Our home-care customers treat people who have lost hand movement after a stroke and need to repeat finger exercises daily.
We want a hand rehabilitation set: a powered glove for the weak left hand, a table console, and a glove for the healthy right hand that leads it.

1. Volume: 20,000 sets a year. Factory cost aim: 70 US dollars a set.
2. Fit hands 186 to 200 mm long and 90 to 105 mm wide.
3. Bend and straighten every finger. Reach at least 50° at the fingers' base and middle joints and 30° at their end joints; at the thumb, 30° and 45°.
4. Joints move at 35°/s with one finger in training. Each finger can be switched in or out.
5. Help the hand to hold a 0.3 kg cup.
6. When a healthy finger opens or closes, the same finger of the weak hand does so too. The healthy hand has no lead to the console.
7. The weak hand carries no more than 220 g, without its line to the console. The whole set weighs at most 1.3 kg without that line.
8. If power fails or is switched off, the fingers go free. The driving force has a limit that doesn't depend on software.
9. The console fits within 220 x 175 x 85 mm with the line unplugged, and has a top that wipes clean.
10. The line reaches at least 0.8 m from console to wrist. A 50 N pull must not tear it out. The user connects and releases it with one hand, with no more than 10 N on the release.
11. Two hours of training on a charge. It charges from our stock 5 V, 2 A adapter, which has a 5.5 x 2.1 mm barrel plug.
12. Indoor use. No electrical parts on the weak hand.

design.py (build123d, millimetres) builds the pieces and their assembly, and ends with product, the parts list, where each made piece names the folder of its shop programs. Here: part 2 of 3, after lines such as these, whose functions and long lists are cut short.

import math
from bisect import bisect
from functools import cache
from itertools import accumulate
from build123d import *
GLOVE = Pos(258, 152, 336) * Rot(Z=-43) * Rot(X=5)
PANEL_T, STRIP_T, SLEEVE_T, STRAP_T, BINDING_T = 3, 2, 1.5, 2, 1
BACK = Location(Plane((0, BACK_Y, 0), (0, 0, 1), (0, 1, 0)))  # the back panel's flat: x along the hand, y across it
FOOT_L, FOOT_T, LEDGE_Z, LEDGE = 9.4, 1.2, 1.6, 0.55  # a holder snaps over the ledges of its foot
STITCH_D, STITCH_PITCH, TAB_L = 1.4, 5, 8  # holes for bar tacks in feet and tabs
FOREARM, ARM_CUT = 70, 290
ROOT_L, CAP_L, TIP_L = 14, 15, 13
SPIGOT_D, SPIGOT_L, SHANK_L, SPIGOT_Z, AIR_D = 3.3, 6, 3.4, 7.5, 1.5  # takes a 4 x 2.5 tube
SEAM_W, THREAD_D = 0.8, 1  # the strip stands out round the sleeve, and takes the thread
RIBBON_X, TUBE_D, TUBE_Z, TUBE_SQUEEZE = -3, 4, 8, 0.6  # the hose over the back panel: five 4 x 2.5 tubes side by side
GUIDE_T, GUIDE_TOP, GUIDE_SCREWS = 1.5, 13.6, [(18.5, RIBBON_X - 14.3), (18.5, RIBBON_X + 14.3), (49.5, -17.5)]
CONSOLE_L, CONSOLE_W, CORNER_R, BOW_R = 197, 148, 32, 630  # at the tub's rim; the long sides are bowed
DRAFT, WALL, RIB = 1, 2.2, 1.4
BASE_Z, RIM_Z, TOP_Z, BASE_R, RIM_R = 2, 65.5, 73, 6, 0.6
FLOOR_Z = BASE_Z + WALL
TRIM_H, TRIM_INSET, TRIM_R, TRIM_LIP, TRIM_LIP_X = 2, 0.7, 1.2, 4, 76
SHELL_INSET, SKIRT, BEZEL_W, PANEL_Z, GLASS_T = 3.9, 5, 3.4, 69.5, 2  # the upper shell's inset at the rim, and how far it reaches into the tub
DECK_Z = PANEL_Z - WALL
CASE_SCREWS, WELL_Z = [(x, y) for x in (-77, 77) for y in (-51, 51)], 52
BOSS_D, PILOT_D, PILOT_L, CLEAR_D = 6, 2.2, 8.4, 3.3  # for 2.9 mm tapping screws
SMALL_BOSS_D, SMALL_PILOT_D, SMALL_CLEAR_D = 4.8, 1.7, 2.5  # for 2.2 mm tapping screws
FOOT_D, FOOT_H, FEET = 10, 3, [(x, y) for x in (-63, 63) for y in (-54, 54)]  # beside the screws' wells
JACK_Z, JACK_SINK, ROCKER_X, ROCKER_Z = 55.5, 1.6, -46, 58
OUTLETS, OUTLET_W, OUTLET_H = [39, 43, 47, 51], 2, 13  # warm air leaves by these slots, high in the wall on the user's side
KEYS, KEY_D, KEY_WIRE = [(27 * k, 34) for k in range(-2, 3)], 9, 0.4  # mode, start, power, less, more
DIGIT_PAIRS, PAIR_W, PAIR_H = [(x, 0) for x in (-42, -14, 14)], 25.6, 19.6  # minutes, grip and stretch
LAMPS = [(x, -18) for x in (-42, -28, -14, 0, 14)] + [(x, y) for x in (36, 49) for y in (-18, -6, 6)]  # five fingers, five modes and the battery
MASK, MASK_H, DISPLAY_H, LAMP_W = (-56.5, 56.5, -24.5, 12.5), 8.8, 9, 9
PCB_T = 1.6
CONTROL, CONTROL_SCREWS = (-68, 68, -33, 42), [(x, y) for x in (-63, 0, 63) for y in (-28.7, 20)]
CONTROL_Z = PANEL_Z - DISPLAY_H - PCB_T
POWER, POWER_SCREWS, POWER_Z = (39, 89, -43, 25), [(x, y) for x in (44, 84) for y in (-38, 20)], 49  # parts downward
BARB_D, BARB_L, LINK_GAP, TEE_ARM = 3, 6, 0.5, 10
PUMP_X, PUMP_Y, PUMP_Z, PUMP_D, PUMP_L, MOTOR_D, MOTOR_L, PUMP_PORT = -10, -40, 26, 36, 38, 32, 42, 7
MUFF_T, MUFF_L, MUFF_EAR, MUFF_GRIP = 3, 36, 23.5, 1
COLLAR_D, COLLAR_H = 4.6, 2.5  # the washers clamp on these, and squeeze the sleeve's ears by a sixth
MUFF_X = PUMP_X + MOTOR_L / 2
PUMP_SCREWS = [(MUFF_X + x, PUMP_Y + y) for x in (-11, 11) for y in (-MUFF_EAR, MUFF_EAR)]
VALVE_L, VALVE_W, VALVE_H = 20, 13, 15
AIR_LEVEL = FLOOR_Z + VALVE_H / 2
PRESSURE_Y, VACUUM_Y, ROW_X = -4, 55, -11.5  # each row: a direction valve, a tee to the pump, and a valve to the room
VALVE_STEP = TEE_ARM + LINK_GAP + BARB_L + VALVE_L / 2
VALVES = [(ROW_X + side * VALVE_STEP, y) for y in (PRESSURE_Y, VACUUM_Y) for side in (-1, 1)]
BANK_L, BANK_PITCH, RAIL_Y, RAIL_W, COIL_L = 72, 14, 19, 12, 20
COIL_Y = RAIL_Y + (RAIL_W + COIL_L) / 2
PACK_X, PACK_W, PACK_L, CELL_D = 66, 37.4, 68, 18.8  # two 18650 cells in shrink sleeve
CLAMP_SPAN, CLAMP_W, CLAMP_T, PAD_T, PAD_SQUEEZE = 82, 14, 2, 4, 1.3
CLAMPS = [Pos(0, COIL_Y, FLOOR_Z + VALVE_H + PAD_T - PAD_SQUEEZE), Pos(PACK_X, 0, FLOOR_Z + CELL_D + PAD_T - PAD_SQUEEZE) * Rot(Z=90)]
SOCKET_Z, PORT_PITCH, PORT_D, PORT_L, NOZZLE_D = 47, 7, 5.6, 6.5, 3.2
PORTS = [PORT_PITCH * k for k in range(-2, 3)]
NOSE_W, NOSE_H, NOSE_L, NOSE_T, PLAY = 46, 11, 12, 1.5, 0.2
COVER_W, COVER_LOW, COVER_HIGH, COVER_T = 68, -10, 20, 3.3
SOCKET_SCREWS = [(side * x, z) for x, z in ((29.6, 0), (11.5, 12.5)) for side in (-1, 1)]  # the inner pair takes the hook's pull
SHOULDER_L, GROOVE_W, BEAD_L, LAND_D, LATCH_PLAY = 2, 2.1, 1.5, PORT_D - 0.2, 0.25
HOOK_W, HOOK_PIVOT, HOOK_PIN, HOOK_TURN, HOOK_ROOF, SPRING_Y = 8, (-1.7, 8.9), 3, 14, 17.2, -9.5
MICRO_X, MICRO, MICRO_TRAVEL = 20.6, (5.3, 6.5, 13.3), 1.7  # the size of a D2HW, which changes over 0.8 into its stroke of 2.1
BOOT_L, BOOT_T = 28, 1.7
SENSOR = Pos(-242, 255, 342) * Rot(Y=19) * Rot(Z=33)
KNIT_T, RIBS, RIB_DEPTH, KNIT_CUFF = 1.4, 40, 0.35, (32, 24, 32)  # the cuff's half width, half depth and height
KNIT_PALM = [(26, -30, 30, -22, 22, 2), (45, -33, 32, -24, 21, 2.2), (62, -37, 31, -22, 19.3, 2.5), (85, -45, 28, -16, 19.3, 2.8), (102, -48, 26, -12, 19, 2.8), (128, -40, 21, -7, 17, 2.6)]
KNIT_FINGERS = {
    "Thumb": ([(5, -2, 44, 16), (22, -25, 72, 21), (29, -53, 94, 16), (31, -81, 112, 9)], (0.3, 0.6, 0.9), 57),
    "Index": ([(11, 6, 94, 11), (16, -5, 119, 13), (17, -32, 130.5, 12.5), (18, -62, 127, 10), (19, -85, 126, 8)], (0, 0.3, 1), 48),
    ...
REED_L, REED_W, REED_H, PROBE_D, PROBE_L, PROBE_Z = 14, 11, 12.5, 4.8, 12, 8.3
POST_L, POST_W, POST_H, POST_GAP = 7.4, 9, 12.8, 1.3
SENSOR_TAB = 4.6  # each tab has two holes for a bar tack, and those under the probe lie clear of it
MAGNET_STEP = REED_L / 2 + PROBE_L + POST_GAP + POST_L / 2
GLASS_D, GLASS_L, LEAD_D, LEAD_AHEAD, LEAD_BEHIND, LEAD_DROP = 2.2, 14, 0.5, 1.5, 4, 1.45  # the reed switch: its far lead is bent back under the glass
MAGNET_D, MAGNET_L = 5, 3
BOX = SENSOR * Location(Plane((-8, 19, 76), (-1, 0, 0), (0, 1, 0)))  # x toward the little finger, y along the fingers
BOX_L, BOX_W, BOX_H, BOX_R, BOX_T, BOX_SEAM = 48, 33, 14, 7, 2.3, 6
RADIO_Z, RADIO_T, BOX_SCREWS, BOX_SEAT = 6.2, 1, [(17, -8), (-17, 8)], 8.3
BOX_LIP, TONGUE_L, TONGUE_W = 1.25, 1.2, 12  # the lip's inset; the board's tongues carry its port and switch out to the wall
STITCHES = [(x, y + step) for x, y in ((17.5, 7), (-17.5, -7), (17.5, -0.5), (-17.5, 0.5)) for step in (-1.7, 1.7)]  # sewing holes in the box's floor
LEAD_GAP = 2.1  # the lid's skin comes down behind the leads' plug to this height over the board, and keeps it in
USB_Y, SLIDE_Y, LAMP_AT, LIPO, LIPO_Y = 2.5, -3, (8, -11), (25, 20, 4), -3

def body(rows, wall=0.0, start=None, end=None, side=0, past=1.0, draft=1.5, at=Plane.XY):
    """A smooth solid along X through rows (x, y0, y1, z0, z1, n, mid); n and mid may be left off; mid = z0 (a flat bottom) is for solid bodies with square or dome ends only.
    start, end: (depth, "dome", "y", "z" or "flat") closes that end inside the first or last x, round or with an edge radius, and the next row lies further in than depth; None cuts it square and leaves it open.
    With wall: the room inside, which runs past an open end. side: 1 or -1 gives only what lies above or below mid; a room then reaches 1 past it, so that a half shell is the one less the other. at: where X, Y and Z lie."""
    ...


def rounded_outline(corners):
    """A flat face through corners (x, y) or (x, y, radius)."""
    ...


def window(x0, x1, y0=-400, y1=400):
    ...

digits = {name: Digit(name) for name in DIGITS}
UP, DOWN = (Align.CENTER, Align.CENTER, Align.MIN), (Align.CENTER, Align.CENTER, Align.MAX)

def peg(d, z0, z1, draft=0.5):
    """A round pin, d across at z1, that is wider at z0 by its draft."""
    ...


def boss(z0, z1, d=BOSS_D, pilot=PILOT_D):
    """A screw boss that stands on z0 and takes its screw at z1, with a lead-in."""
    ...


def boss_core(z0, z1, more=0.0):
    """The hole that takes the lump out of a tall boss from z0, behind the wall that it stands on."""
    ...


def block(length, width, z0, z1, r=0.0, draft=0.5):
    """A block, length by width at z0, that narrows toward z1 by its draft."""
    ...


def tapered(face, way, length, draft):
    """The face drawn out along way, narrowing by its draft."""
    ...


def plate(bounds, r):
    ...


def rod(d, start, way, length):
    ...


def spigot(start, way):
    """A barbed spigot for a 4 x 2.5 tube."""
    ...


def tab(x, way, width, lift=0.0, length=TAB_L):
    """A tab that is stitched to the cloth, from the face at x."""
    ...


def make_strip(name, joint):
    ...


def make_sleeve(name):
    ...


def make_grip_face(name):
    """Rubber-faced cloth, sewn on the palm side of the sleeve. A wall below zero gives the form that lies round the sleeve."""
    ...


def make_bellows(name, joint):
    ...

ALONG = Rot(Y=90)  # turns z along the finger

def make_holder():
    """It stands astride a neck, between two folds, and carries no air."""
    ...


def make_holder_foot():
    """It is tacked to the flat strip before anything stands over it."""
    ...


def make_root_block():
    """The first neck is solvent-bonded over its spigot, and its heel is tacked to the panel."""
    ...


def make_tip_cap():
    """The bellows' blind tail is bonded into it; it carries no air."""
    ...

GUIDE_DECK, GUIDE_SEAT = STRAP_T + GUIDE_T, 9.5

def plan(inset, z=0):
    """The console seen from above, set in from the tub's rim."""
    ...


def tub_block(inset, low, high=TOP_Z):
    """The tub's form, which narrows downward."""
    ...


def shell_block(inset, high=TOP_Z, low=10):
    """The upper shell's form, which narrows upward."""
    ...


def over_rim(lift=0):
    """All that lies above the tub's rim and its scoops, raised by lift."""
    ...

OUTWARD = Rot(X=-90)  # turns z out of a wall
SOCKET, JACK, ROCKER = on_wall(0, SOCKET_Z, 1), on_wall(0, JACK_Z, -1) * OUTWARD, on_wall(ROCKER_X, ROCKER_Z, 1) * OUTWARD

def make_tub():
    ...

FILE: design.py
def trim_ring():
    ring = (tub_block(TRIM_INSET, 10) & over_rim()) - over_rim(TRIM_H)
    crown = [e for e in ring.edges() if e.distance_to(over_rim(TRIM_H)) < 1e-3 and over_rim(TRIM_H - 0.1).is_inside(e @ 0.5) and tub_block(TRIM_INSET + 0.1, 10).distance_to(e @ 0.5) > 0.05]
    return ring.solid().fillet(TRIM_R, crown)


def make_trim():
    with BuildPart() as trim:
        add(trim_ring())
        add(tub_block(WALL + 0.15, RIM_Z - TRIM_LIP, RIM_Z) - Box(2 * TRIM_LIP_X, 2 * CONSOLE_W, 4 * TOP_Z, mode=Mode.PRIVATE))  # lips that locate it in the tub
        add(shell_block(-0.25), mode=Mode.SUBTRACT)
    return trim.part


def socket_front(grow=0):
    """The socket's outline where it passes the wall, seen from outside: the plug's pocket and the hook's housing."""
    w, h, hook = NOSE_W / 2 + PLAY + 1.8 + grow, NOSE_H / 2 + PLAY + 2.3 + grow, HOOK_W / 2 + PLAY + 3 + grow
    return Plane.XZ * rounded_outline([(-w, -h, 1), (w, -h, 1), (w, h, 1), (hook, h), (hook, HOOK_ROOF + 1.5 + grow, 1), (-hook, HOOK_ROOF + 1.5 + grow, 1), (-hook, h), (-w, h, 1)])


SHELL_BOSSES = [(x, y, WELL_Z) for x, y in CASE_SCREWS] + [(x, y, POWER_Z) for x, y in POWER_SCREWS]


def make_upper_shell():
    bezel = SHELL_INSET + BEZEL_W
    with BuildPart() as shell:
        add(shell_block(0) & over_rim(-SKIRT))
        fillet(shell.edges().group_by(Axis.Z)[-1], 1.6)
        add(tapered(plan(bezel, TOP_Z), (0, 0, -1), TOP_Z - PANEL_Z, 2), mode=Mode.SUBTRACT)
        chamfer(shell.faces().sort_by(Axis.Z)[-1].inner_wires()[0].edges(), 1)
        add(shell_block(WALL, DECK_Z), mode=Mode.SUBTRACT)
        add((JACK * Pos(0, -4, -WALL - 1) * Box(17, 24, 2, align=UP, mode=Mode.PRIVATE)) & shell_block(1, DECK_Z + 1))  # the seat of the jack's nut
        add([Pos(x, y) * boss(DECK_Z, z) for x, y, z in SHELL_BOSSES])
        add([Pos(x, y) * boss_core(TOP_Z, z) for x, y, z in SHELL_BOSSES], mode=Mode.SUBTRACT)
        with Locations(*CONTROL_SCREWS):
            add(boss(DECK_Z, CONTROL_Z + PCB_T, SMALL_BOSS_D, SMALL_PILOT_D))
        with BuildSketch(Plane.XY.offset(DECK_Z)):  # the panel covers these
            add(plate([v + s * PLAY for v, s in zip(MASK, (-1, 1, -1, 1))], 2))
            with Locations(*KEYS):
                Circle(KEY_D / 2 + 0.5)
        extrude(amount=WALL, mode=Mode.SUBTRACT)
        with Locations(JACK):
            Cylinder(4.1, 10, mode=Mode.SUBTRACT)
            add(peg(10.6, 1, -JACK_SINK, 8), mode=Mode.SUBTRACT)
        with Locations((ROCKER * Pos(0, 0, -WALL / 2)).position):  # the power switch's hole runs along the slide's pull
            Box(19.35, 8, 12.9, mode=Mode.SUBTRACT)
        with BuildSketch(Plane.XZ.offset(-CONSOLE_W / 2)):
            with Locations(*((x, ROCKER_Z) for x in OUTLETS)):
                SlotOverall(OUTLET_H, OUTLET_W, rotation=90)
        extrude(amount=SHELL_INSET + WALL + 4, mode=Mode.SUBTRACT)
        add(SOCKET * Pos(0, -3.5) * Solid.extrude(socket_front(PLAY), (0, 6, 0)), mode=Mode.SUBTRACT)
        add([SOCKET * rod(SMALL_BOSS_D + 0.5, (x, -4, z), (0, 1, 0), 6) for x, z in SOCKET_SCREWS], mode=Mode.SUBTRACT)
    return shell.part


def panel_outline():
    return plan(SHELL_INSET + BEZEL_W + 0.35)


def make_top_panel():
    with BuildPart() as panel:
        extrude(panel_outline(), GLASS_T, dir=(0, 0, 1))
    return panel.part


def make_light_mask():
    """Cells that keep each figure's and lamp's light to itself."""
    x0, x1, y0, y1 = MASK
    with BuildPart() as mask:
        add(tapered(Pos(0, 0, MASK_H) * plate(MASK, 2), (0, 0, -1), MASK_H, 0.5))
        with Locations(*DIGIT_PAIRS):
            add(block(PAIR_W + 0.2, PAIR_H + 0.2, MASK_H, 0), mode=Mode.SUBTRACT)
        with Locations(*LAMPS):
            add(block(LAMP_W + 2, LAMP_W + 1, MASK_H, 0), mode=Mode.SUBTRACT)
        with Locations((24, -18)):
            add(block(5, LAMP_W + 1, MASK_H, 0), mode=Mode.SUBTRACT)
        with Locations((-52.3, -18)):
            add(block(5.4, LAMP_W + 1, MASK_H, 0), mode=Mode.SUBTRACT)
    return mask.part


def make_spring(outer, wire, length):
    with BuildPart() as spring:
        Cylinder(outer / 2, length, align=UP)
        Cylinder(outer / 2 - wire, length, align=UP, mode=Mode.SUBTRACT)
    return spring.part


def make_touch_spring():
    return make_spring(KEY_D, KEY_WIRE, DISPLAY_H)


def make_control_board():
    with BuildPart() as board:
        with BuildSketch():
            add(plate(CONTROL, 3))
            with Locations(*CONTROL_SCREWS):
                Circle(SMALL_CLEAR_D / 2, mode=Mode.SUBTRACT)
            with Locations(POWER_SCREWS[1]):  # a post of the power board passes here
                Circle(3.8, mode=Mode.SUBTRACT)
        extrude(amount=PCB_T)
    return board.part


POWER_BOARD = Pos(0, 0, POWER_Z) * Rot(X=180)


def make_power_board():
    with BuildPart() as board:
        with BuildSketch():
            add(plate((*POWER[:2], -POWER[3], -POWER[2]), 3))
            with Locations(*((x, -y) for x, y in POWER_SCREWS)):
                Circle(CLEAR_D / 2, mode=Mode.SUBTRACT)
        extrude(amount=PCB_T)
    return board.part


# ---------------------------------------------------------------- console: what holds the units
def make_pump_sleeve():
    with BuildPart() as sleeve:
        with BuildSketch():
            RectangleRounded(MUFF_L, 2 * MUFF_EAR + 8, 4)
            with Locations(*((x - MUFF_X, y - PUMP_Y) for x, y in PUMP_SCREWS)):
                Circle((COLLAR_D + PLAY) / 2, mode=Mode.SUBTRACT)
        extrude(amount=MUFF_T / 2, both=True)
        with Locations(Plane.YZ):
            Cylinder(MOTOR_D / 2 + MUFF_T, MUFF_L)
            Cylinder((MOTOR_D - MUFF_GRIP) / 2, MUFF_L, mode=Mode.SUBTRACT)  # it grips the motor's can
    return sleeve.part


def make_clamp_plate():
    with BuildPart() as clamp:
        with BuildSketch():
            RectangleRounded(CLAMP_SPAN + 8, CLAMP_W, 3)
            with Locations((-CLAMP_SPAN / 2, 0), (CLAMP_SPAN / 2, 0)):
                Circle(CLEAR_D / 2, mode=Mode.SUBTRACT)
        extrude(amount=CLAMP_T)
        with Locations((0, -CLAMP_W / 2 + 1.5), (0, CLAMP_W / 2 - 1.5)):
            add(block(CLAMP_SPAN, RIB, CLAMP_T, CLAMP_T + 4.5, draft=1))
    return clamp.part


PAD = (24, CLAMP_W)


def make_foam_pad():
    with BuildPart() as pad:
        extrude(plate((-PAD[0] / 2, PAD[0] / 2, -PAD[1] / 2, PAD[1] / 2), 1), PAD_T)
    return pad.part


# ---------------------------------------------------------------- console: socket, hook and plug
def nose_outline(grow=0):
    """The plug seen end on; its bevelled lower corners are the key."""
    w, h, key = NOSE_W / 2 + grow, NOSE_H / 2 + grow, 2.5 + grow * 0.6
    return Plane.XZ * rounded_outline([(key - w, -h), (w - key, -h), (w, key - h), (w, h, 2 + grow), (-w, h, 2 + grow), (-w, key - h)])


POCKET_Y = -NOSE_L - PLAY  # the pocket's floor
BACK_WALL_Y = POCKET_Y - 1.6
MICRO_Y = POCKET_Y - 1.3  # the microswitch's seat: it stays changed over when the air pushes the plug back against the hook
PORT_END_Y = POCKET_Y - PORT_L - 1.2
EAR_Y, COVER_SEAT = -WALL - 3.7, 1.6
HOOK_SEAT, TAB_TOP = HOOK_PIVOT[1] + 1.5, HOOK_PIVOT[1] + 4.6
COVER_SEATS = [(x, COVER_SEAT - x * x / 2 / BOW_R, z) for x, z in SOCKET_SCREWS]  # they follow the wall's bow


def make_socket_base():
    pivot_y, pivot_z = HOOK_PIVOT
    with BuildPart() as socket:
        add(tapered(Pos(0, 1) * socket_front(), (0, -1, 0), 1 - BACK_WALL_Y, 0.5) & SOCKET.inverse() * shell_block(0))
        half = [(COVER_W / 2 - 1, -5, 3), (COVER_W / 2 - 1, 5, 3), (15, 5), (15, 16, 3)]
        ears = Plane.XZ * rounded_outline(half + [(-x, *rest) for x, *rest in half[::-1]])
        add(tapered(ears, (0, -1, 0), -EAR_Y, 1) & SOCKET.inverse() * shell_block(WALL))
        with Locations(*(Pos(x, 0) * OUTWARD for x in PORTS)):
            add(peg(PORT_PITCH + 0.8, BACK_WALL_Y, PORT_END_Y))
        add([spigot((x, PORT_END_Y, 0), (0, -1, 0)) for x in PORTS])
        with Locations(Pos(MICRO_X, 0) * OUTWARD):  # the microswitch's pocket
            add(block(MICRO[0] + 2.4, MICRO[2] + 2.3, BACK_WALL_Y, BACK_WALL_Y - 5, 1))
            add(block(MICRO[0] + 0.2, MICRO[2] + 0.2, MICRO_Y - MICRO[1], MICRO_Y), mode=Mode.SUBTRACT)
            with Locations((0, 0, BACK_WALL_Y)):
                Cylinder(1.3, 6, mode=Mode.SUBTRACT)
        add(tapered(nose_outline(PLAY + 0.1), (0, -1, 0), -POCKET_Y, 0.5), mode=Mode.SUBTRACT)
        add(tapered(Plane.XZ * window(-HOOK_W / 2 - PLAY - 0.1, HOOK_W / 2 + PLAY + 0.1, 0, HOOK_ROOF + 0.1), (0, -1, 0), -POCKET_Y, 0.5), mode=Mode.SUBTRACT)
        with BuildSketch(Plane.YZ):  # open bearings for the hook, which the cover shuts
            with Locations((pivot_y + 2, pivot_z)):
                SlotCenterToCenter(4, HOOK_PIN + PLAY)
        extrude(amount=HOOK_W / 2 + PLAY + 1.6, both=True, mode=Mode.SUBTRACT)
        with Locations(*(Pos(x, 0) * OUTWARD for x in PORTS)):
            add([peg(PORT_D - 0.06, POCKET_Y, POCKET_Y - PORT_L), peg(PORT_D - 0.2, POCKET_Y, POCKET_Y - 1, 30)], mode=Mode.SUBTRACT)
            add(peg(AIR_D, POCKET_Y - PORT_L, PORT_END_Y - SPIGOT_L), mode=Mode.SUBTRACT)
        screws = [Pos(x, 0, z) * OUTWARD for x, z in SOCKET_SCREWS]  # their bosses pass the wall, and bear the cover under the screws' heads
        add([place * peg(SMALL_BOSS_D, -WALL - 1.2, 0.5) & SOCKET.inverse() * shell_block(0) for place in screws])
        add([place * rod(SMALL_PILOT_D, (0, 0, 0), (0, 0, -1), -EAR_Y) for place in screws], mode=Mode.SUBTRACT)
    return socket.part


def make_socket_cover():
    with BuildPart() as cover:
        add(tapered(Pos(0, -1.5) * (Plane.XZ * plate((-COVER_W / 2, COVER_W / 2, COVER_LOW, COVER_HIGH), 6)), (0, 1, 0), COVER_T + 1.5, 2))
        fillet(cover.edges().group_by(Axis.Y)[-1], 1)
        add(SOCKET.inverse() * shell_block(0), mode=Mode.SUBTRACT)
        with Locations(*(Pos(seat) * OUTWARD for seat in COVER_SEATS)):
            add([peg(4.6, COVER_T, 0, 2), rod(SMALL_CLEAR_D, (0, 0, 0), (0, 0, -1), COVER_T)], mode=Mode.SUBTRACT)
        add(tapered(Pos(0, COVER_T) * nose_outline(PLAY + 0.4), (0, -1, 0), COVER_T + 1.5, 4), mode=Mode.SUBTRACT)
        with Locations((0, 0, TAB_TOP)):  # the hook's window; the tab rests against its top, so that the spring keeps its preload
            Box(HOOK_W + 2 * PLAY + 0.2, 8, 9.6, align=DOWN, mode=Mode.SUBTRACT)
    return cover.part


def make_plug_hook():
    """A rocker: a push on its tab lifts the tooth out of the plug. The tooth's face leans less than the line to the pivot, so a pull draws it in."""
    y, z = HOOK_PIVOT
    catch, roof = NOSE_T - NOSE_L + LATCH_PLAY, NOSE_H / 2
    side = [(catch - 0.9, HOOK_SEAT), (catch - 0.9, roof + 0.9), (catch - 0.1, roof + 0.4), (catch + 0.35, roof - 1.2), (catch + 1.1, roof - 1.2), (catch + 5.2, z - 1.7), (y + 1.5, z - 1.7),
            (COVER_T + 1, z + 2), (9.5, z + 2.3, 1), (9.5, TAB_TOP, 1), (COVER_T - 0.8, TAB_TOP), (y, HOOK_SEAT)]
    with BuildPart() as hook:
        add([tapered(Plane.YZ * rounded_outline(side), (way, 0, 0), HOOK_W / 2, 0.5) for way in (-1, 1)])
        add(rod(HOOK_PIN, (-HOOK_W / 2 - 1.6, y, z), (1, 0, 0), HOOK_W + 3.2))
        with Locations((0, SPRING_Y)):
            add(peg(2.4, HOOK_SEAT - 0.1, HOOK_SEAT + 1.6, 3))
    return hook.part


HOOK_SPRING = (3.6, 0.45, HOOK_ROOF - HOOK_SEAT)  # outside, wire, fitted length: the tab starts at 3 N and lets go at 5


def make_hook_spring():
    return make_spring(*HOOK_SPRING)


BOOT_Y, BOOT_LAP = COVER_T + 0.5, 5
GROOVE_Y = -NOSE_L - SHOULDER_L
NOZZLE_END_Y, LEAD_IN = GROOVE_Y - GROOVE_W - BEAD_L, 0.8
LAND_END_Y = NOZZLE_END_Y + LEAD_IN


def nose_form(inset, front):
    return tapered(Pos(0, BOOT_Y + BOOT_LAP) * nose_outline(0.17 - inset), (0, -1, 0), BOOT_Y + BOOT_LAP - front, 0.5)


def make_plug():
    front = NOSE_T - NOSE_L
    with BuildPart() as plug:
        add(nose_form(0, -NOSE_L))
        chamfer(plug.edges().group_by(Axis.Y)[0], 0.4)
        add(nose_form(NOSE_T, front), mode=Mode.SUBTRACT)
        with Locations(Pos(0, 0, NOSE_H / 2) * OUTWARD):  # the hook drops in behind the front wall
            add(block(HOOK_W + 1.4, 5, BOOT_Y + BOOT_LAP, front), mode=Mode.SUBTRACT)
        with Locations(*(Pos(x, 0) * OUTWARD for x in PORTS)):
            add(peg(SPIGOT_D, front, front + SPIGOT_L, 1.5))  # the hose's tubes are solvent-bonded onto these
            add(peg(LAND_D - 0.04, -NOSE_L, GROOVE_Y))
            add(rod(NOZZLE_D, (0, 0, GROOVE_Y), (0, 0, -1), GROOVE_W))  # the O-ring's groove
            add([peg(LAND_D, GROOVE_Y - GROOVE_W, LAND_END_Y), peg(LAND_D - 2 * LEAD_IN * math.tan(math.radians(30)), LAND_END_Y, NOZZLE_END_Y, 30)])  # its front wall, and a lead-in
            add(peg(AIR_D - 0.2, front + SPIGOT_L, NOZZLE_END_Y), mode=Mode.SUBTRACT)
    return plug.part


def boot_body(inset):
    """The plug's grip, which gathers the five tubes into the hose and pinches them at its tail."""
    rows = [(0, NOSE_W + 4, NOSE_H + 4, 3.8), (BOOT_LAP + 0.5, NOSE_W + 3.8, NOSE_H + 3.8, 3.7), (BOOT_L - 10, 38, 11.5, 3.6), (BOOT_L, 5 * TUBE_D + 4, TUBE_D - TUBE_SQUEEZE + 2 * BOOT_T, 3)]
    return Solid.make_loft([Pos(0, BOOT_Y + y) * (Plane.XZ * plate((inset - w / 2, w / 2 - inset, inset - h / 2, h / 2 - inset), r - inset)).outer_wire() for y, w, h, r in rows], ruled=True)


def make_plug_grip():
    with BuildPart() as boot:
        add(boot_body(0))
        add(boot_body(BOOT_T), mode=Mode.SUBTRACT)
    return boot.part


# ---------------------------------------------------------------- console: bought units, each about its own air axis
def barbed(solid, *ports):
    with BuildPart() as unit:
        add(solid)
        add([rod(BARB_D, at, way, BARB_L) for at, way in ports])
        add([rod(AIR_D, Vector(at) - Vector(way) * 4, way, BARB_L + 4) for at, way in ports], mode=Mode.SUBTRACT)
    return unit.part


def make_pump():
    with BuildPart() as pump:
        with Locations(Plane.YZ):
            Cylinder(MOTOR_D / 2, MOTOR_L, align=UP)
            Cylinder(PUMP_D / 2, PUMP_L, align=DOWN)
        chamfer(pump.edges().group_by(Axis.X)[0] + pump.edges().group_by(Axis.X)[-1], 1.2)
        add([rod(PUMP_D + 1, (-x, 0, 0), (-1, 0, 0), 2) for x in (21, 27)])  # the diaphragm carrier and the valve plate
        add(rod(10, (MOTOR_L, 0, 0), (1, 0, 0), 2))
        with Locations((MOTOR_L, -11, 0), (MOTOR_L, 11, 0)):  # solder tags
            Box(6, 0.5, 2.5)
    return barbed(pump.part, *(((-PUMP_L, y, 0), (-1, 0, 0)) for y in (-PUMP_PORT, PUMP_PORT)))


def make_valve():
    with BuildPart() as valve:
        Box(VALVE_L, VALVE_W, VALVE_H)
        for side in (-1, 1):  # the coil shows between the arms of its yoke
            with Locations((-1, side * VALVE_W / 2, 0)):
                Box(12, 2, VALVE_H - 2.4, mode=Mode.SUBTRACT)
    return barbed(valve.part, *(((side * VALVE_L / 2, 0, 0), (side, 0, 0)) for side in (-1, 1)))


BANK_PORTS = [BANK_PITCH * k for k in range(-2, 3)]


def make_valve_bank():
    with BuildPart() as bank:
        Box(BANK_L, RAIL_W, VALVE_H)
        with Locations(*((x, COIL_Y - RAIL_Y) for x in BANK_PORTS)):
            Box(VALVE_W, COIL_L, VALVE_H)
    return barbed(bank.part, ((-BANK_L / 2, 0, 0), (-1, 0, 0)), *(((x, 0, VALVE_H / 2), (0, 0, 1)) for x in BANK_PORTS))


def make_tee():
    root = TEE_ARM - BARB_L
    return barbed(rod(5, (-root, 0, 0), (1, 0, 0), 2 * root) + rod(4.6, (0, 0, 0), (0, 0, 1), root), ((-root, 0, 0), (-1, 0, 0)), ((root, 0, 0), (1, 0, 0)), ((0, 0, root), (0, 0, 1)))


def make_end_fitting(d, length):
    """A relief valve or silencer; its barb's tip is the origin."""
    return barbed(rod(d, (BARB_L, 0, 0), (1, 0, 0), length), ((BARB_L, 0, 0), (-1, 0, 0)))


def make_link():
    with BuildPart() as link:
        with Locations(Plane.YZ):
            Cylinder(TUBE_D / 2, 2 * BARB_L)
            Cylinder(1.25, 2 * BARB_L, mode=Mode.SUBTRACT)
    return link.part


def make_battery():
    with BuildPart() as pack:
        with BuildSketch(Plane.XZ):
            SlotOverall(PACK_W, CELL_D)
        extrude(amount=PACK_L / 2, both=True)
    return pack.part


def make_microswitch():
    with BuildPart() as switch:
        Box(*MICRO, align=(Align.CENTER, Align.MAX, Align.CENTER))
        add(rod(1.8, (0, 0, 0), (0, -1, 0), 3), mode=Mode.SUBTRACT)
        with Locations(*((0, -MICRO[1], z) for z in (-5, 0, 5))):
            Box(0.9, 6, 0.5)
    return switch.part


def make_microswitch_button():
    with BuildPart() as button:
        add(rod(1.7, (0, -3, 0), (0, 1, 0), 3 - NOSE_L - MICRO_Y))
    return button.part


# ---------------------------------------------------------------- standard parts
def make_screw(d, length, head, high):
    with BuildPart() as screw:
        Cylinder(head / 2, high, align=UP)
        fillet(screw.edges().sort_by(Axis.Z)[-1], high * 0.42)
        Cylinder(d / 2, length - 0.8 * d, align=DOWN)
        add(peg(0.2 * d, 0.8 * d - length, -length, 26.5))
        with Locations(Pos(0, 0, high), Pos(0, 0, high) * Rot(Z=90)):
            Box(head * 0.55, d * 0.2, high, mode=Mode.SUBTRACT)
    return screw.part


def make_ring(outer, bore, high):
    return make_spring(outer, (outer - bore) / 2, high)


def make_nut():
    with BuildPart() as nut:
        with BuildSketch():
            RegularPolygon(6.5, 6, major_radius=False)
            Circle(4, mode=Mode.SUBTRACT)
        extrude(amount=4)
    return nut.part


def make_jack():
    with BuildPart() as jack:
        Cylinder(5, 2, align=UP)
        Cylinder(4, 8, align=DOWN)
        Cylinder(3.25, 13, align=DOWN)
        with Locations((0, 0, 2)):
            Cylinder(2.85, 10, align=DOWN, mode=Mode.SUBTRACT)
        add(rod(2, (0, 0, -8), (0, 0, 1), 9))
    return jack.part


def make_rocker():
    with BuildPart() as rocker:
        Box(21, 15, 2, align=UP)
        Box(19, 12.7, 11, align=DOWN)
        extrude(Plane.XZ * rounded_outline([(-8.3, 2), (8.3, 2), (8.3, 5), (0, 3.1), (-8.3, 3.1)]), 5, both=True)
        with Locations((-3.5, 0, -11), (3.5, 0, -11)):
            Box(0.8, 4.8, 6.1, align=DOWN)
    return rocker.part


def make_foot():
    with BuildPart() as foot:
        Cone(4.2, FOOT_D / 2, FOOT_H, align=DOWN)
    return foot.part


def make_o_ring():
    with BuildPart() as ring:
        Torus(2.25, 0.75)
    return ring.part


# ---------------------------------------------------------------- sensor glove
@cache
def knit_line(name):
    points = KNIT_FINGERS[name][0]
    line = Edge.make_spline([p[:3] for p in points])
    marks = [0, *accumulate(math.dist(a[:3], b[:3]) for a, b in zip(points, points[1:]))]
    return line, Edge.make_spline([(s, p[3]) for s, p in zip(marks, points)])


def along_finger(name, s):
    """The middle of a knitted finger at s, x along it and z out of its back; and its radius there."""
    (line, radii), back = knit_line(name), Vector(KNIT_FINGERS[name][1])
    way = line % (s / line.length)
    return Location(Plane(line @ (s / line.length), way, back - way * back.dot(way))), (radii @ (s / line.length)).Y


def on_finger(name, s, lift=-0.3):
    place, radius = along_finger(name, s)
    taper = math.degrees(math.atan((along_finger(name, s - 4)[1] - along_finger(name, s + 4)[1]) / 8))
    return place * Pos(0, 0, radius) * Rot(Y=taper) * Pos(0, 0, lift)


def knit_finger(name, less):
    length = knit_line(name)[0].length
    rings = [along_finger(name, length * k / 16) for k in range(17)]
    rings = [(place, r - less) for place, r in rings]
    tip, r = rings[-1]
    rings += [(tip * Pos(r * math.sin(a), 0), r * math.cos(a)) for a in map(math.radians, (25, 45, 62, 75, 84))]
    return Solid.make_loft([Wire.make_circle(r, Plane(place * Location(Plane.YZ) * Rot(Z=-90))) for place, r in rings])


@cache
def knit_hand(less):
    palm = body(KNIT_PALM, less, end=(22, "dome"), draft=0, at=Plane((0, 0, 0), (0, 0, 1), (0, 1, 0)))
    return palm.fuse(*(knit_finger(name, less) for name in KNIT_FINGERS))


def right_wrist(low, less=0):
    a, b, high = KNIT_CUFF
    return Solid.extrude(Face(Wire.make_ellipse(a - 2.6 - less, b - 2.6 - less, Plane.XY.offset(low))), (0, 0, high - low))


def make_knit_glove():
    a, b, high = KNIT_CUFF
    waves = [(2 * math.pi * k / (2 * RIBS), RIB_DEPTH * (-1) ** k) for k in range(2 * RIBS)]
    ribbed = lambda z, less: Wire([Edge.make_spline([((a - less + d) * math.cos(t), (b - less + d) * math.sin(t), z) for t, d in waves], periodic=True)])
    with BuildPart() as glove:
        add(knit_hand(0))
        add(Solid.make_loft([ribbed(0, 0.7), ribbed(1.5, 0), ribbed(high - 8, 0.4), ribbed(high - 1, 1.2)], ruled=True))
        add([knit_hand(KNIT_T), right_wrist(-1)], mode=Mode.SUBTRACT)
    return glove.part


def make_right_hand():
    with BuildPart() as hand:
        add([knit_hand(KNIT_T), right_wrist(-FOREARM - 10)])
        split(bisect_by=Plane(SENSOR.inverse() * Pos(0, 0, ARM_CUT)))
    return hand.part


BORE_END = REED_L / 2 + PROBE_L - 0.9
SWITCH_HOLES, POST_HOLES = ([(x * (length + SENSOR_TAB) / 2, y * (width / 2 - 2.2)) for x in (-1, 1) for y in (-1, 1)] for length, width in ((REED_L, REED_W), (POST_L, POST_W)))


def arched(width, high, r):
    return rounded_outline([(-width / 2, 0), (width / 2, 0), (width / 2, high, r), (-width / 2, high, r)])


def make_switch_block():
    """The reed switch and the ends of its twin lead are potted in it."""
    with BuildPart() as reed:
        add(tapered(Plane.YZ.offset(-REED_L / 2) * arched(REED_W, REED_H, 2), (1, 0, 0), REED_L, 0.5))
        with Locations(Pos(0, 0, PROBE_Z - 0.3) * ALONG):
            add(peg(PROBE_D, REED_L / 2 - 0.1, REED_L / 2 + PROBE_L, 1))
        with Locations(Pos(0, 0, PROBE_Z) * ALONG):
            add(peg(GLASS_D + 0.15, REED_L / 2 - 2, BORE_END), mode=Mode.SUBTRACT)
        with Locations(Pos(0, 0, PROBE_Z - LEAD_DROP + 0.2) * ALONG):  # the groove for the far lead
            add(peg(LEAD_D + 0.6, REED_L / 2 - 2, BORE_END), mode=Mode.SUBTRACT)
        add(tapered(Plane.YZ.offset(-REED_L / 2) * plate((1.4 - REED_W / 2, REED_W / 2 - 1.4, 1.4, REED_H - 1.4), 0.8), (1, 0, 0), REED_L - 1.5, 0.5), mode=Mode.SUBTRACT)
        add([tab(-REED_L / 2, -1, REED_W - 0.6, 0, SENSOR_TAB), tab(REED_L / 2, 1, REED_W - 0.6, 0.15, SENSOR_TAB)])
        with Locations(*SWITCH_HOLES):
            Cylinder(STITCH_D / 2, 2 * FOOT_T, align=UP, mode=Mode.SUBTRACT)
    return reed.part


MAGNET_X = 0.9 - POST_L / 2  # the pocket's floor


def make_magnet_block():
    """A round-topped post; the magnet is glued in from the fingertip's side, with a pole toward the probe."""
    with BuildPart() as post:
        add(tapered(Plane.YZ.offset(POST_L / 2) * arched(POST_W, POST_H, POST_W / 2 - 0.5), (-1, 0, 0), POST_L, 0.5))
        with Locations(Pos(0, 0, PROBE_Z) * ALONG):
            add(peg(MAGNET_D + 0.1, POST_L / 2, MAGNET_X), mode=Mode.SUBTRACT)
        add(tapered(Plane.YZ.offset(POST_L / 2) * plate((1.4 - POST_W / 2, POST_W / 2 - 1.4, 1.5, 4.5), 0.6), (-1, 0, 0), POST_L - 1.4, 0.5), mode=Mode.SUBTRACT)
        add([tab(POST_L / 2, 1, POST_W - 0.6, 0, SENSOR_TAB), tab(-POST_L / 2, -1, POST_W - 0.6, 0.1, SENSOR_TAB)])
        with Locations(*POST_HOLES):
            Cylinder(STITCH_D / 2, 2 * FOOT_T, align=UP, mode=Mode.SUBTRACT)
    return post.part


def box_form(inset, z0, z1):
    """One half of the box, drawn from its seam."""
    return tapered(Pos(0, 0, z0) * plate((inset - BOX_L / 2, BOX_L / 2 - inset, inset - BOX_W / 2, BOX_W / 2 - inset), BOX_R - inset), (0, 0, math.copysign(1, z1 - z0)), abs(z1 - z0), DRAFT)


BOX_FLOOR = 1.4


def make_box_base():
    with BuildPart() as base:
        add(box_form(0, BOX_SEAM, 0))
        fillet(base.edges().group_by(Axis.Z)[0], 1.5)
        add(box_form(BOX_LIP, BOX_SEAM, RADIO_Z + RADIO_T))  # the lip
        add(box_form(BOX_T, RADIO_Z + RADIO_T, BOX_FLOOR), mode=Mode.SUBTRACT)
        with Locations((BOX_L / 2, USB_Y), (-BOX_L / 2, SLIDE_Y)):
            add(block(8, TONGUE_W + 0.6, BOX_H, BOX_SEAM), mode=Mode.SUBTRACT)
        with Locations((BOX_L / 2 - BOX_T, USB_Y)):  # room for the legs of the charging port
            add(block(1.8, TONGUE_W, BOX_H, BOX_SEAM - 1.5), mode=Mode.SUBTRACT)
        with Locations(*BOX_SCREWS):
            add(boss(BOX_FLOOR, RADIO_Z, SMALL_BOSS_D - 0.4, SMALL_PILOT_D))
            add(peg(SMALL_PILOT_D - 0.1, BOX_FLOOR, BOX_FLOOR - 0.3), mode=Mode.SUBTRACT)
        with Locations(*STITCHES):
            Cylinder(0.75, BOX_FLOOR, align=UP, mode=Mode.SUBTRACT)
    return base.part


NOTCH_L = 8
BOX_NOTCHES = [(Pos(BOX_L / 2, USB_Y), 9.6, 3.7), (Pos(-BOX_L / 2, SLIDE_Y), 9.6, 3.8), (Pos(0, BOX_W / 2) * Rot(Z=90), 14, LEAD_GAP)]  # charging port, switch, leads
PLUG_ROOM = (Pos(0, BOX_W / 2 - BOX_LIP + PLAY - NOTCH_L / 2) * Rot(Z=90), 14, 3.4)  # for the leads' plug, inside the skin

def box_notch(place, wide, high):
    return place * block(NOTCH_L, wide + 0.2, BOX_SEAM, RADIO_Z + RADIO_T + high, draft=2)


def lid_form(inset, top, r):
    solid = box_form(inset, BOX_SEAM, top)
    return solid.fillet(r, solid.edges().group_by(Axis.Z)[-1])


def make_box_lid():
    with BuildPart() as lid:
        add(lid_form(0, BOX_H, 3.5))
        add([lid_form(BOX_T, BOX_H - BOX_FLOOR, 1.8), box_form(BOX_LIP - PLAY, BOX_SEAM, RADIO_Z + RADIO_T + PLAY)], mode=Mode.SUBTRACT)
        with Locations(*BOX_SCREWS):
            add(peg(6.8, BOX_H - 1.2, RADIO_Z + RADIO_T))
            add([peg(4.6, BOX_H, BOX_SEAT), rod(SMALL_CLEAR_D, (0, 0, 0), (0, 0, 1), BOX_H)], mode=Mode.SUBTRACT)
        add([box_notch(*notch) for notch in (*BOX_NOTCHES, PLUG_ROOM)], mode=Mode.SUBTRACT)
        add(rod(2, (*LAMP_AT, BOX_H - 3), (0, 0, 1), 3), mode=Mode.SUBTRACT)
    return lid.part


RADIO = [side * (size / 2 - BOX_T - PLAY) for size in (BOX_L, BOX_W) for side in (-1, 1)]
RADIO_R = 5


def make_radio_board():
    with BuildPart() as board:
        with BuildSketch():
            add(plate(RADIO, RADIO_R))
            with Locations((RADIO[1], USB_Y), (RADIO[0], SLIDE_Y)):
                RectangleRounded(2 * TONGUE_L, TONGUE_W, 1)
            with Locations(*BOX_SCREWS):
                Circle(SMALL_CLEAR_D / 2, mode=Mode.SUBTRACT)
        extrude(amount=RADIO_T)
    return board.part


def make_lipo():
    with BuildPart() as cell:
        Box(*LIPO, align=UP)
        fillet(cell.edges().filter_by(Axis.Y), 1.2)
    return cell.part


def make_reed():
    """Along z, from the front of its glass."""
    back = -GLASS_L - LEAD_BEHIND
    with BuildPart() as reed:
        Cylinder(GLASS_D / 2, GLASS_L, align=DOWN)
        fillet(reed.edges().filter_by(GeomType.CIRCLE), 0.8)
        with BuildLine(Plane.XZ):
            Line((0, back), (0, LEAD_AHEAD))
            ThreePointArc((0, LEAD_AHEAD), (LEAD_DROP / 2, LEAD_AHEAD + LEAD_DROP / 2), (LEAD_DROP, LEAD_AHEAD))
            Line((LEAD_DROP, LEAD_AHEAD), (LEAD_DROP, back))
        with BuildSketch(Plane.XY.offset(back)):
            Circle(LEAD_D / 2)
        sweep()
    return reed.part


def make_magnet():
    with BuildPart() as magnet:
        Cylinder(MAGNET_D / 2, MAGNET_L, align=UP)
        chamfer(magnet.edges().filter_by(GeomType.CIRCLE), 0.2)
    return magnet.part


# ---------------------------------------------------------------- where the copies go
JOINTS = [(name, joint) for name, digit in digits.items() for joint in digit.joints]
# The holders: one over each joint, and one between two joints.
HOLDERS = [(name, joint, side) for name, joint in JOINTS for side in (0, 1) if (joint, side) != ("tip", 1)]
# The lengths of bellows, strips and sleeves, each with the joints that share it. A digit's bellows is one tube from its root block to its blind tip;
# here it is blown in a length to each joint, and the lengths are solvent-welded into each other with a lap of 6
# The two lengths over the index's bent joints are blown in that curve
BELLOWS = {"Knuckle bellows": [(name, "base") for name in ("Middle", "Ring", "Little")],
           "Index knuckle bellows": [("Index", "base")], "Index middle bellows": [("Index", "middle")],
           "Long bellows": [("Thumb", "base"), ("Middle", "middle"), ("Ring", "middle")], "Short bellows": [("Little", "middle")],
           "Long tip bellows": [("Middle", "tip"), ("Ring", "tip")], "Short tip bellows": [(name, "tip") for name in ("Thumb", "Index", "Little")]}
SIZES = {"Thumb": ["Thumb"], "Index": ["Index"], "Long": ["Middle", "Ring"], "Little": ["Little"]}
STRIPS = {f"{size} {joint.replace('base', 'knuckle')} strip": [(name, joint) for name in names] for size, names in SIZES.items() for joint in digits[names[0]].joints}
SLEEVES = {f"{size} sleeve": [(name, "tip") for name in names] for size, names in SIZES.items()}
GRIP_FACES = {f"{size} grip face": [(name, "tip") for name in names] for size, names in SIZES.items()}


def bellows_copies(kind):
    piece = make_bellows(*BELLOWS[kind][0])
    return [(digits[name].place * digits[name].holder(joint, -1), piece) for name, joint in BELLOWS[kind]]


def strip_copies(kind):
    piece = make_strip(*STRIPS[kind][0])
    return [(digits[name].place * digits[name].at(digits[name].span(joint)[0]), piece) for name, joint in STRIPS[kind]]


def sleeve_copies(kind):
    piece = make_sleeve(SLEEVES[kind][0][0])
    return [(digits[name].place * digits[name].sleeve_place(), piece) for name, _ in SLEEVES[kind]]


def grip_copies(kind):
    piece = make_grip_face(GRIP_FACES[kind][0][0])
    return [(digits[name].place * digits[name].sleeve_place(), piece) for name, _ in GRIP_FACES[kind]]


PANEL = GLOVE * BACK
FLIP = Rot(X=180)
TEE_STEP, LINK_STEP = 2 * TEE_ARM + LINK_GAP, TEE_ARM + LINK_GAP / 2
RAIL_TEE_X = -BANK_L / 2 - BARB_L - LINK_GAP - TEE_ARM
TEES = {"pressure": Pos(ROW_X, PRESSURE_Y, AIR_LEVEL), "vacuum": Pos(ROW_X, VACUUM_Y, AIR_LEVEL), "relief": Pos(ROW_X, PRESSURE_Y, AIR_LEVEL + TEE_STEP) * FLIP,
        "sensor": Pos(RAIL_TEE_X, RAIL_Y, AIR_LEVEL), "rail": Pos(RAIL_TEE_X - TEE_STEP, RAIL_Y, AIR_LEVEL) * Location(Plane.YZ)}
ROOM_X = VALVE_STEP + VALVE_L / 2 + BARB_L  # from a row's tee to its port to the room
LINKS = [TEES[row] * Pos(x, 0) for row in ("pressure", "vacuum") for x in (-LINK_STEP, LINK_STEP, ROOM_X + LINK_GAP / 2)]
LINKS += [TEES["pressure"] * Pos(0, 0, LINK_STEP) * Rot(Y=90), TEES["relief"] * Pos(LINK_STEP, 0), TEES["sensor"] * Pos(LINK_STEP, 0), TEES["sensor"] * Pos(-LINK_STEP, 0)]
PUMP = Pos(PUMP_X, PUMP_Y, PUMP_Z)
LONG_SCREWS = {"pump": [Pos(x, y, PUMP_Z - MUFF_T / 2 + COLLAR_H + 0.5) for x, y in PUMP_SCREWS],
               "clamps": [clamp * Pos(side * CLAMP_SPAN / 2, 0, CLAMP_T) for clamp in CLAMPS for side in (-1, 1)],
               "power": [Pos(x, y, POWER_Z - PCB_T) * FLIP for x, y in POWER_SCREWS],
               "case": [Pos(x, y, WELL_Z - 2) * FLIP for x, y in CASE_SCREWS]}
SHORT_SCREWS = {"socket": [SOCKET * Pos(seat) * OUTWARD for seat in COVER_SEATS],
                "control": [Pos(x, y, CONTROL_Z) * FLIP for x, y in CONTROL_SCREWS],
                "guide": [PANEL * Pos(x, y, GUIDE_SEAT + GUIDE_T) for x, y in GUIDE_SCREWS],
                "box": [BOX * Pos(x, y, BOX_SEAT) for x, y in BOX_SCREWS]}
REED_TIP = BORE_END - LEAD_AHEAD - (LEAD_DROP + LEAD_D) / 2 - 0.3
SWITCH_BLOCKS = [SENSOR * on_finger(name, row[2]) for name, row in KNIT_FINGERS.items()]
MAGNET_BLOCKS = [SENSOR * on_finger(name, row[2] + MAGNET_STEP) for name, row in KNIT_FINGERS.items()]

# Connectors, each in its board's own frame.
POWER_PLUGS = {"pump": (52.5, 39), "jack": (61.5, 39), "battery": (72.5, 39), "rocker": (84.5, 27.5), "plug switch": (56, -20.5), "bank": (72, -21), "ribbon": (84, 9),
               **{f"valve {k + 1}": (42.8, 10.5 - 7.5 * k) for k in range(4)}}
SENSOR_AT, SENSOR_PORT, PLUG_H = (46, 24), (46.7, 27.1, 10), 8  # the pressure sensor, and the tip of its high-pressure port (the other stays open to the room); a mated plug's height
WIDE_PITCH = 2.5  # of the JST XH and EH plugs: the jack and the two switches each have a plug of their own, which fits no driver's PH header
CONTROL_RIBBON, FINGER_PLUG, CELL_PLUG = (62.5, -4), (0, 11), (9, 10.5)
# The hose's middle line from the wrist, down behind the table and up to the plug: place, heading, and the way across its five tubes.
HOSE = [((305, 200, 320), (0.55, 0.3, -1), (0.55, -1, 0)), ((318, 207, 280), (0.2, 0.15, -1), (0.35, -1, 0)), ((323, 217, 225), (0, 0.25, -1), (0.2, -1, 0)), ((307, 250, 95), (-0.2, 0.3, -1), (0.15, -1, 0)),
        ((268, 290, -15), (-0.5, 0.3, -1), (0.1, -1, 0)), ((200, 320, -140), (-0.7, 0.2, -1), (0.1, -1, 0)), ((110, 320, -190), (-1, -0.1, 0), (0.1, -1, 0)),
        ((25, 295, -125), (-0.35, -0.3, 1), (0.6, -0.8, 0)), ((2, 245, -5), (-0.05, -0.6, 0.8), (1, -0.1, 0)), ((0, 165, 44), (0, -1, 0.15), (1, 0, 0))]
TABLE_EDGE = 225
# The slack loop of each sensor's lead over the knuckles, which lets the hand close to a fist
LOOPS = {"Thumb": [((33, -8, 100), (0.1, 0.6, 0.8)), ((33, 2, 106), (0, 1, 0)), ((32, 33, 99), (0, 1, -0.1)), ((19, 44, 99), (-1, -0.2, 0))], "Index": [((9, 26, 124), (-0.4, 0.5, -0.8))],
         "Middle": [((1, 33, 127), (0.5, 0.8, -0.25)), ((13, 51, 116), (0, 0, -1)), ((-4, 36, 105), (-0.5, -0.8, -0.3))],
         "Ring": [((-27, 32, 111), (-0.5, 0.9, -0.5)), ((-40, 44, 106), (-0.5, 0.6, -0.7)), ((-41, 52, 93), (0.5, 0.3, -0.8)), ((-24, 48, 87), (1, -0.4, 0.1)), ((-10, 38, 99), (0.3, -0.7, 0.5))],
         "Little": [((-41, 30, 92), (-0.1, 1, -0.3)), ((-50, 44, 98), (-0.1, 0.7, 0.7)), ((-35, 52, 109), (1, 0, 0.2)), ((-15, 35, 106), (0.3, -1, -0.3))]}


def stop(place, at=(0, 0, 0), way=(1, 0, 0), on="base"):
    """A point of a cable and its heading, given in the frame of place."""
    start = (place * Pos(at)).position
    return [on, list(start), list(((place * Pos(Vector(at) + Vector(way))).position - start).normalized())]


def free(at, way):
    return stop(Location(), at, way)


def cable(d, finish, *stops):
    return {"d": d, "finish": finish, "through": list(stops)}


def air_line(k):
    """One tube of the hose, from the root block of digit k to the plug."""
    name, off = list(digits)[k], (k - 2) * TUBE_D
    fan = {"Thumb": [stop(PANEL, (40.5, -29, 6), (-0.55, 1, 0.45))], "Index": [stop(PANEL, (51, -35, TUBE_Z), (-0.7, 0.8, 0)), stop(PANEL, (37, -15, TUBE_Z), (-0.7, 0.75, 0))]}.get(name, [])
    spine = [free(Vector(at) + Vector(across).normalized() * off, way) for at, way, across in HOSE]
    hand = [stop(digits[name].place, (1 - SPIGOT_L, 0, SPIGOT_Z), (-1, 0, 0)), *fan]
    hand += [stop(PANEL, (x, RIBBON_X + off, TUBE_Z), (-1, 0, 0)) for x in (22, 12)]
    plug = [stop(SOCKET, (off, BOOT_Y + BOOT_L + 4, 0), (0, -1, 0), "plug"), stop(SOCKET, (PORTS[k], NOSE_T - NOSE_L + SPIGOT_L - 1, 0), (0, -1, 0), "plug")]
    return cable(TUBE_D, "black rubber", *hand, *spine, *plug)


def seam(name):
    digit, off = digits[name], THREAD_D / 2
    link = lambda s: next((f"{name} {joint}".lower() for joint in reversed(digit.joints) if s >= digit.stations[joint]), "base")
    point = lambda s, x, y, way: stop(digit.place * digit.at(s), (x, y, -STRIP_T / 2), way, link(s))
    nose = digit.tip - digit.sleeve[2] / 2
    marks = [ROOT_L + (nose - ROOT_L) * k / 15 for k in range(16)]
    side = lambda k: [point(s, 0, k * (digit.edge(s) + off), (k, (digit.edge(s + 2) - digit.edge(s - 2)) / 4, 0)) for s in marks[::k]]
    return cable(THREAD_D, "#a6ecef fabric", *side(1), point(digit.tip, SEAM_W + off, 0, (0, -1, 0)), *side(-1))


def inner_tubes():
    tube = lambda *stops: cable(TUBE_D, "#dfe3e0 rubber", *stops)
    tip, port = TEE_ARM - 1, -VALVE_STEP - VALVE_L / 2 - BARB_L + 1
    pump = lambda side: stop(PUMP, (1 - PUMP_L - BARB_L, side * PUMP_PORT, 0))
    # Every tube and lead from the tub to the upper shell has a loop: the shell lifts 100 with all of them on, and is tipped back to reach the plugs.
    loop = lambda x, p: [free((x + 3, 1, 39.5), (0.15, -1, 0.05)), free((x - 10, -17, 44), (-1, 0, 0.35)), free((x - 24, -1, 49.5), (0.1, 1, 0.1)), free((p - 6, 27, 48), (0.5, 1, -0.1))]
    return [*(tube(free((x, RAIL_Y, FLOOR_Z + VALVE_H + BARB_L - 1), (0, 0, 1)), *loop(x, p), stop(SOCKET, (p, PORT_END_Y - SPIGOT_L + 1, 0), (0, 1, 0))) for x, p in zip(BANK_PORTS, PORTS)),
            tube(stop(TEES["rail"], (-tip, 0, 0), (-1, 0, 0)), stop(TEES["pressure"], (port, 0, 0))),
            tube(stop(TEES["rail"], (tip, 0, 0)), stop(TEES["vacuum"], (port, 0, 0))),
            tube(stop(TEES["relief"], (-tip, 0, 0), (-1, 0, 0)), free((-53, PRESSURE_Y, 32), (-1, 0, 0)), free((-68.5, -19.5, 29), (0, -1, -0.1)), pump(1)),
            tube(stop(TEES["vacuum"], (0, 0, tip), (0, 0, 1)), free((-27, 53, 35), (-1, -0.2, 0)), free((-82, 0, 33), (0, -1, 0)), free((-79, -28, 28), (0.3, -1, -0.15)), pump(-1)),
            tube(stop(TEES["sensor"], (0, 0, tip), (0, 0, 1)), free((-60, 2, 41), (-0.15, -1, 0.3)), free((-36, -28, 48), (1, -0.5, 0.1)), free((12, -52, 49), (1, -0.4, 0)),
                 free((36, -59, 43), (0.8, -0.1, -0.6)), free((46, -53, 29), (0.15, 0.7, -0.7)), free((SENSOR_PORT[0], -40, 24), (0, 1, 0)), stop(POWER_BOARD, Vector(SENSOR_PORT) + Vector(0, 0, PCB_T), (0, 0, -1)),
                 stop(POWER_BOARD, Vector(SENSOR_PORT) + Vector(0, 0, PCB_T - 3), (0, 0, -1)))]


def plugged(plug, off=(0, 0, 0)):
    """A wire's way into its plug on the power board, and on to the pad."""
    return [stop(POWER_BOARD, Vector(*POWER_PLUGS[plug], PCB_T + high) + Vector(off), (0, 0, -1)) for high in (PLUG_H, 0)]


def leads():
    def pair(plug, ends, *between, across=(1, 0, 0)):
        """A red and a black wire from a unit's two terminals to its connector on the power board."""
        return [cable(1.2, colour, end, *(free(Vector(at) + Vector(0.5, 0.5, 0.5) * side, way) for at, way in between), *plugged(plug, Vector(across) * side))
                for colour, side, end in zip(("red plastic", "black plastic"), (-1, 1), ends)]

    tags = lambda place, at, spread, way: [stop(place, Vector(at) + Vector(spread) * side, way) for side in (-1, 1)]
    valve = lambda k, *between: pair(f"valve {k + 1}", tags(Pos(*VALVES[k], AIR_LEVEL), (7, 0, VALVE_H / 2), (0, 1.5, 0), (0, 0, 1)), *between, across=(0, 1, 0))
    return [*pair("pump", tags(PUMP, (MOTOR_L + 3, 0, 0), (0, 11, 0), (1, 0, 0)), ((41, -46, 14), (0.1, -0.5, -1)), ((49, -60, 9), (1, -0.4, 0)), ((63, -62, 24), (0.1, 0, 1)), ((63, -60, 48), (0, 0.1, 1)),
                  ((57.5, -59, 55), (-1, 0.1, 0)), ((52.5, -56, 44), (0, 0.4, -1)), ((52.5, -45.5, 32.5), (0, 1, 0)), across=(-1, 0, 0)),
            *valve(0, ((-40, -13, 26), (-1, -0.6, 0.2)), ((-58, -24, 38), (-0.3, -0.7, 0.7)), ((-42, -42, 53), (1, -0.3, 0)), ((12, -36, 51), (1, 0.2, -0.1)), ((32, -24, 42), (0.4, 0.7, -0.8)), ((38.5, -14.5, 33.5), (0.7, 0.7, 0))),
            *valve(1, ((16, 1, 25.5), (-1, 0.8, 0)), ((2, 7, 24), (-1, 0.1, 0)), ((-26, 8, 24), (-1, 0, 0)), ((-32, 8, 28.5), (0, 0, 1)), ((-26, 8, 33), (1, 0, 0)), ((20, 7, 32), (1, 0, 0)), ((37, -1, 33.5), (1, -0.5, 0))),
            *valve(2, ((-43, 58, 25), (-1, 0, 0)), ((-62, 48, 25), (0, -1, 0)), ((-46, 38, 31.5), (1, -0.1, 0.1)), ((26, 36, 31.5), (1, -0.1, 0)), ((39, 24, 31.5), (0.1, -1, 0)), ((41, 11, 33.5), (0.3, -1, 0))),
            *valve(3, ((15, 58, 26), (-1, 0.4, 0)), ((-12, 63, 24), (-1, 0, 0)), ((-18, 63, 28.5), (0, 0, 1)), ((-12, 63, 33), (1, 0, 0)), ((26, 53, 31), (1, -0.4, 0)), ((49, 34, 31), (0.2, -1, 0.1)), ((45, 18, 33.5), (-0.4, -1, 0))),
            *pair("jack", tags(JACK, (0, 0, -13), (2, 0, 0), (0, 0, -1)), ((20, -46, 54), (1, 0, -0.1)), ((43, -47, 45), (1, -0.1, -0.6)), ((54, -45, 35), (1, 0.4, -0.4)), across=(-WIDE_PITCH, 0, 0)),
            *pair("rocker", tags(ROCKER, (0, 0, -17), (3.5, 0, 0), (0, 0, -1)), ((-30, 36, 53), (1, -0.3, 0)), ((25, 30, 52), (1, -0.1, -0.2)), ((43, 26, 39), (0.8, -1, -0.4)), ((68, -7, 35.5), (0.6, -1, 0)),
                  ((80, -24, 34.5), (1, -0.8, 0)), across=(0, WIDE_PITCH / 2, 0)),
            *pair("plug switch", tags(SOCKET, (MICRO_X, MICRO_Y - MICRO[1] - 3, 2.5), (0, 0, 2.5), (0, -1, 0)), ((40, 36, 42), (1, -0.4, -0.5)), ((53, 26, 34), (0.6, -1, 0)), across=(WIDE_PITCH / 2, 0, 0)),
            cable(3, "grey plastic", *(free((BANK_PORTS[-1] + 5, RAIL_Y + RAIL_W / 2 + 1, FLOOR_Z + VALVE_H + z), (0, 0, 1)) for z in (0, 9)),
                  free((36, 38, 38.5), (0.3, 1, 0)), free((42, 55, 24), (0.3, 0.3, -1)), free((54, 59, 12), (1, 0.1, 0)),
                  free((65, 58, 26), (0.1, -0.2, 1)), free((68, 43, 38), (0.1, -1, 0)), free((71, 32, 37), (0.1, -1, 0)), plugged("bank")[1]),  # the bank's six-core loom
            *(battery_wire(x, colour) for x, colour in ((-2, "red"), (0, "yellow"), (2, "black"))), *(ribbon_pair(y) for y in range(-9, 10, 2))]


def battery_wire(x, colour):
    """Plus, thermistor or minus, x along the connector."""
    loop = [((-PACK_L / 2, FLOOR_Z + CELL_D / 2), (-1, 0)), ((-41.5, 19.5), (0, 1)), ((-34, 24.5), (1, 0)), ((19, 24.5), (1, 0)), ((24, 29.5), (0, 1)), ((19, 34.5), (-1, 0)), ((0, 30), (-1, -0.2)), ((-18, 29), (-1, 0))]
    return cable(1.4, colour + " plastic", *(free((PACK_X + 11.5 + x, *at), (0, *way)) for at, way in loop), free((PACK_X + 8 + x, -34, 34), (-0.3, -1, 0.35)), *plugged("battery", (x, 0, 0)))


def ribbon_pair(y):
    """Two of the ribbon's twenty cores, y along its connectors. It leaves the control board sideways and goes round the power board's edge."""
    (x, near), (far_x, far), level = CONTROL_RIBBON, POWER_PLUGS["ribbon"], CONTROL_Z - 2.5
    down, low = POWER[1] + 3.5, POWER_Z - PCB_T - PLUG_H - 1
    return cable(1, "grey plastic", free((x, near + y, CONTROL_Z), (1, 0, -1)), free((x + 6, near + y, level), (1, 0, 0)), free((x + 11, near + y, level), (1, 0, 0)), free((down - 6, y - far, level - 1), (1, 0, -0.1)),
                 free((down, y - far, POWER_Z), (0, 0, -1)), free((down, y - far, low), (0, 0, -1)), free(((down + far_x) / 2, y - far, low - (down - far_x) / 2), (-1, 0, 0)),
                 free((far_x, y - far, low), (0, 0, 1)), plugged("ribbon", (0, -y, 0))[1])


def sensor_lead(k, side):
    """One core of the twin lead, from one of a reed switch's two leads to the radio board."""
    x, y, loop = (k - 2) * 2 + side / 2, side * 0.45, list(LOOPS.values())[k]
    return cable(0.8, "black plastic", stop(SWITCH_BLOCKS[k], (REED_TIP - GLASS_L - LEAD_BEHIND, 0, PROBE_Z - LEAD_DROP * (side > 0)), (-1, 0, 0)), stop(SWITCH_BLOCKS[k], (-REED_L / 2, y, PROBE_Z - LEAD_DROP / 2), (-1, 0, 0)),
                 *(stop(SENSOR, Vector(at) - Vector(y, y, 0), way) for at, way in loop), stop(BOX, (x, BOX_W / 2 + 1, RADIO_Z + RADIO_T + 1.6), (0, -1, 0)), stop(BOX, (x, FINGER_PLUG[1], RADIO_Z + RADIO_T + 0.2), (0, -1, -0.4)))


def cell_lead(side, colour):
    return cable(0.8, colour + " plastic", stop(BOX, (-side, LIPO_Y + LIPO[1] / 2, BOX_FLOOR + LIPO[2] / 2), (0, 1, 0)), stop(BOX, (4, CELL_PLUG[1] + side, RADIO_Z - 1.6)),
                 stop(BOX, (CELL_PLUG[0], CELL_PLUG[1] + side, RADIO_Z - 0.2), (1, 0, 0.4)))


if __name__ == "__main__":
    holder, holder_foot, root_block, tip_cap, valve, tee, link = make_holder(), make_holder_foot(), make_root_block(), make_tip_cap(), make_valve(), make_tee(), make_link()
    clamp, foam_pad, touch_spring, silencer = make_clamp_plate(), make_foam_pad(), make_touch_spring(), make_end_fitting(10, 7)
    switch_block, magnet_block, reed, magnet = make_switch_block(), make_magnet_block(), make_reed(), make_magnet()
    long_screw, short_screw, washer, foot, o_ring = make_screw(2.9, 9.5, 5.5, 2.4), make_screw(2.2, 6.5, 4.2, 1.8), make_ring(7, 3.2, 0.5), make_foot(), make_o_ring()
    assembly = Compound(children=[
        Location() * make_tub(),  # Tub-1
        Location() * make_trim(),  # Trim-1
        Location() * make_upper_shell(),  # Upper shell-1
        Pos(0, 0, PANEL_Z) * make_top_panel(),  # Top panel-1
        Pos(0, 0, CONTROL_Z + PCB_T) * make_light_mask(),  # Light mask-1
        Pos(0, 0, CONTROL_Z) * make_control_board(),  # Control board-1
        *[Pos(x, y, CONTROL_Z + PCB_T) * touch_spring for x, y in KEYS],  # Touch spring
        POWER_BOARD * make_power_board(),  # Power board-1
        JACK * Pos(0, 0, -JACK_SINK) * make_jack(),  # Charging jack-1
        JACK * Pos(0, 0, -WALL - 5) * make_nut(),  # Jack nut-1
        ROCKER * make_rocker(),  # Power switch-1
        *[Pos(x, y, FOOT_H) * foot for x, y in FEET],  # Foot
        PUMP * make_pump(),  # Pump-1
        Pos(MUFF_X, PUMP_Y, PUMP_Z) * make_pump_sleeve(),  # Pump sleeve-1
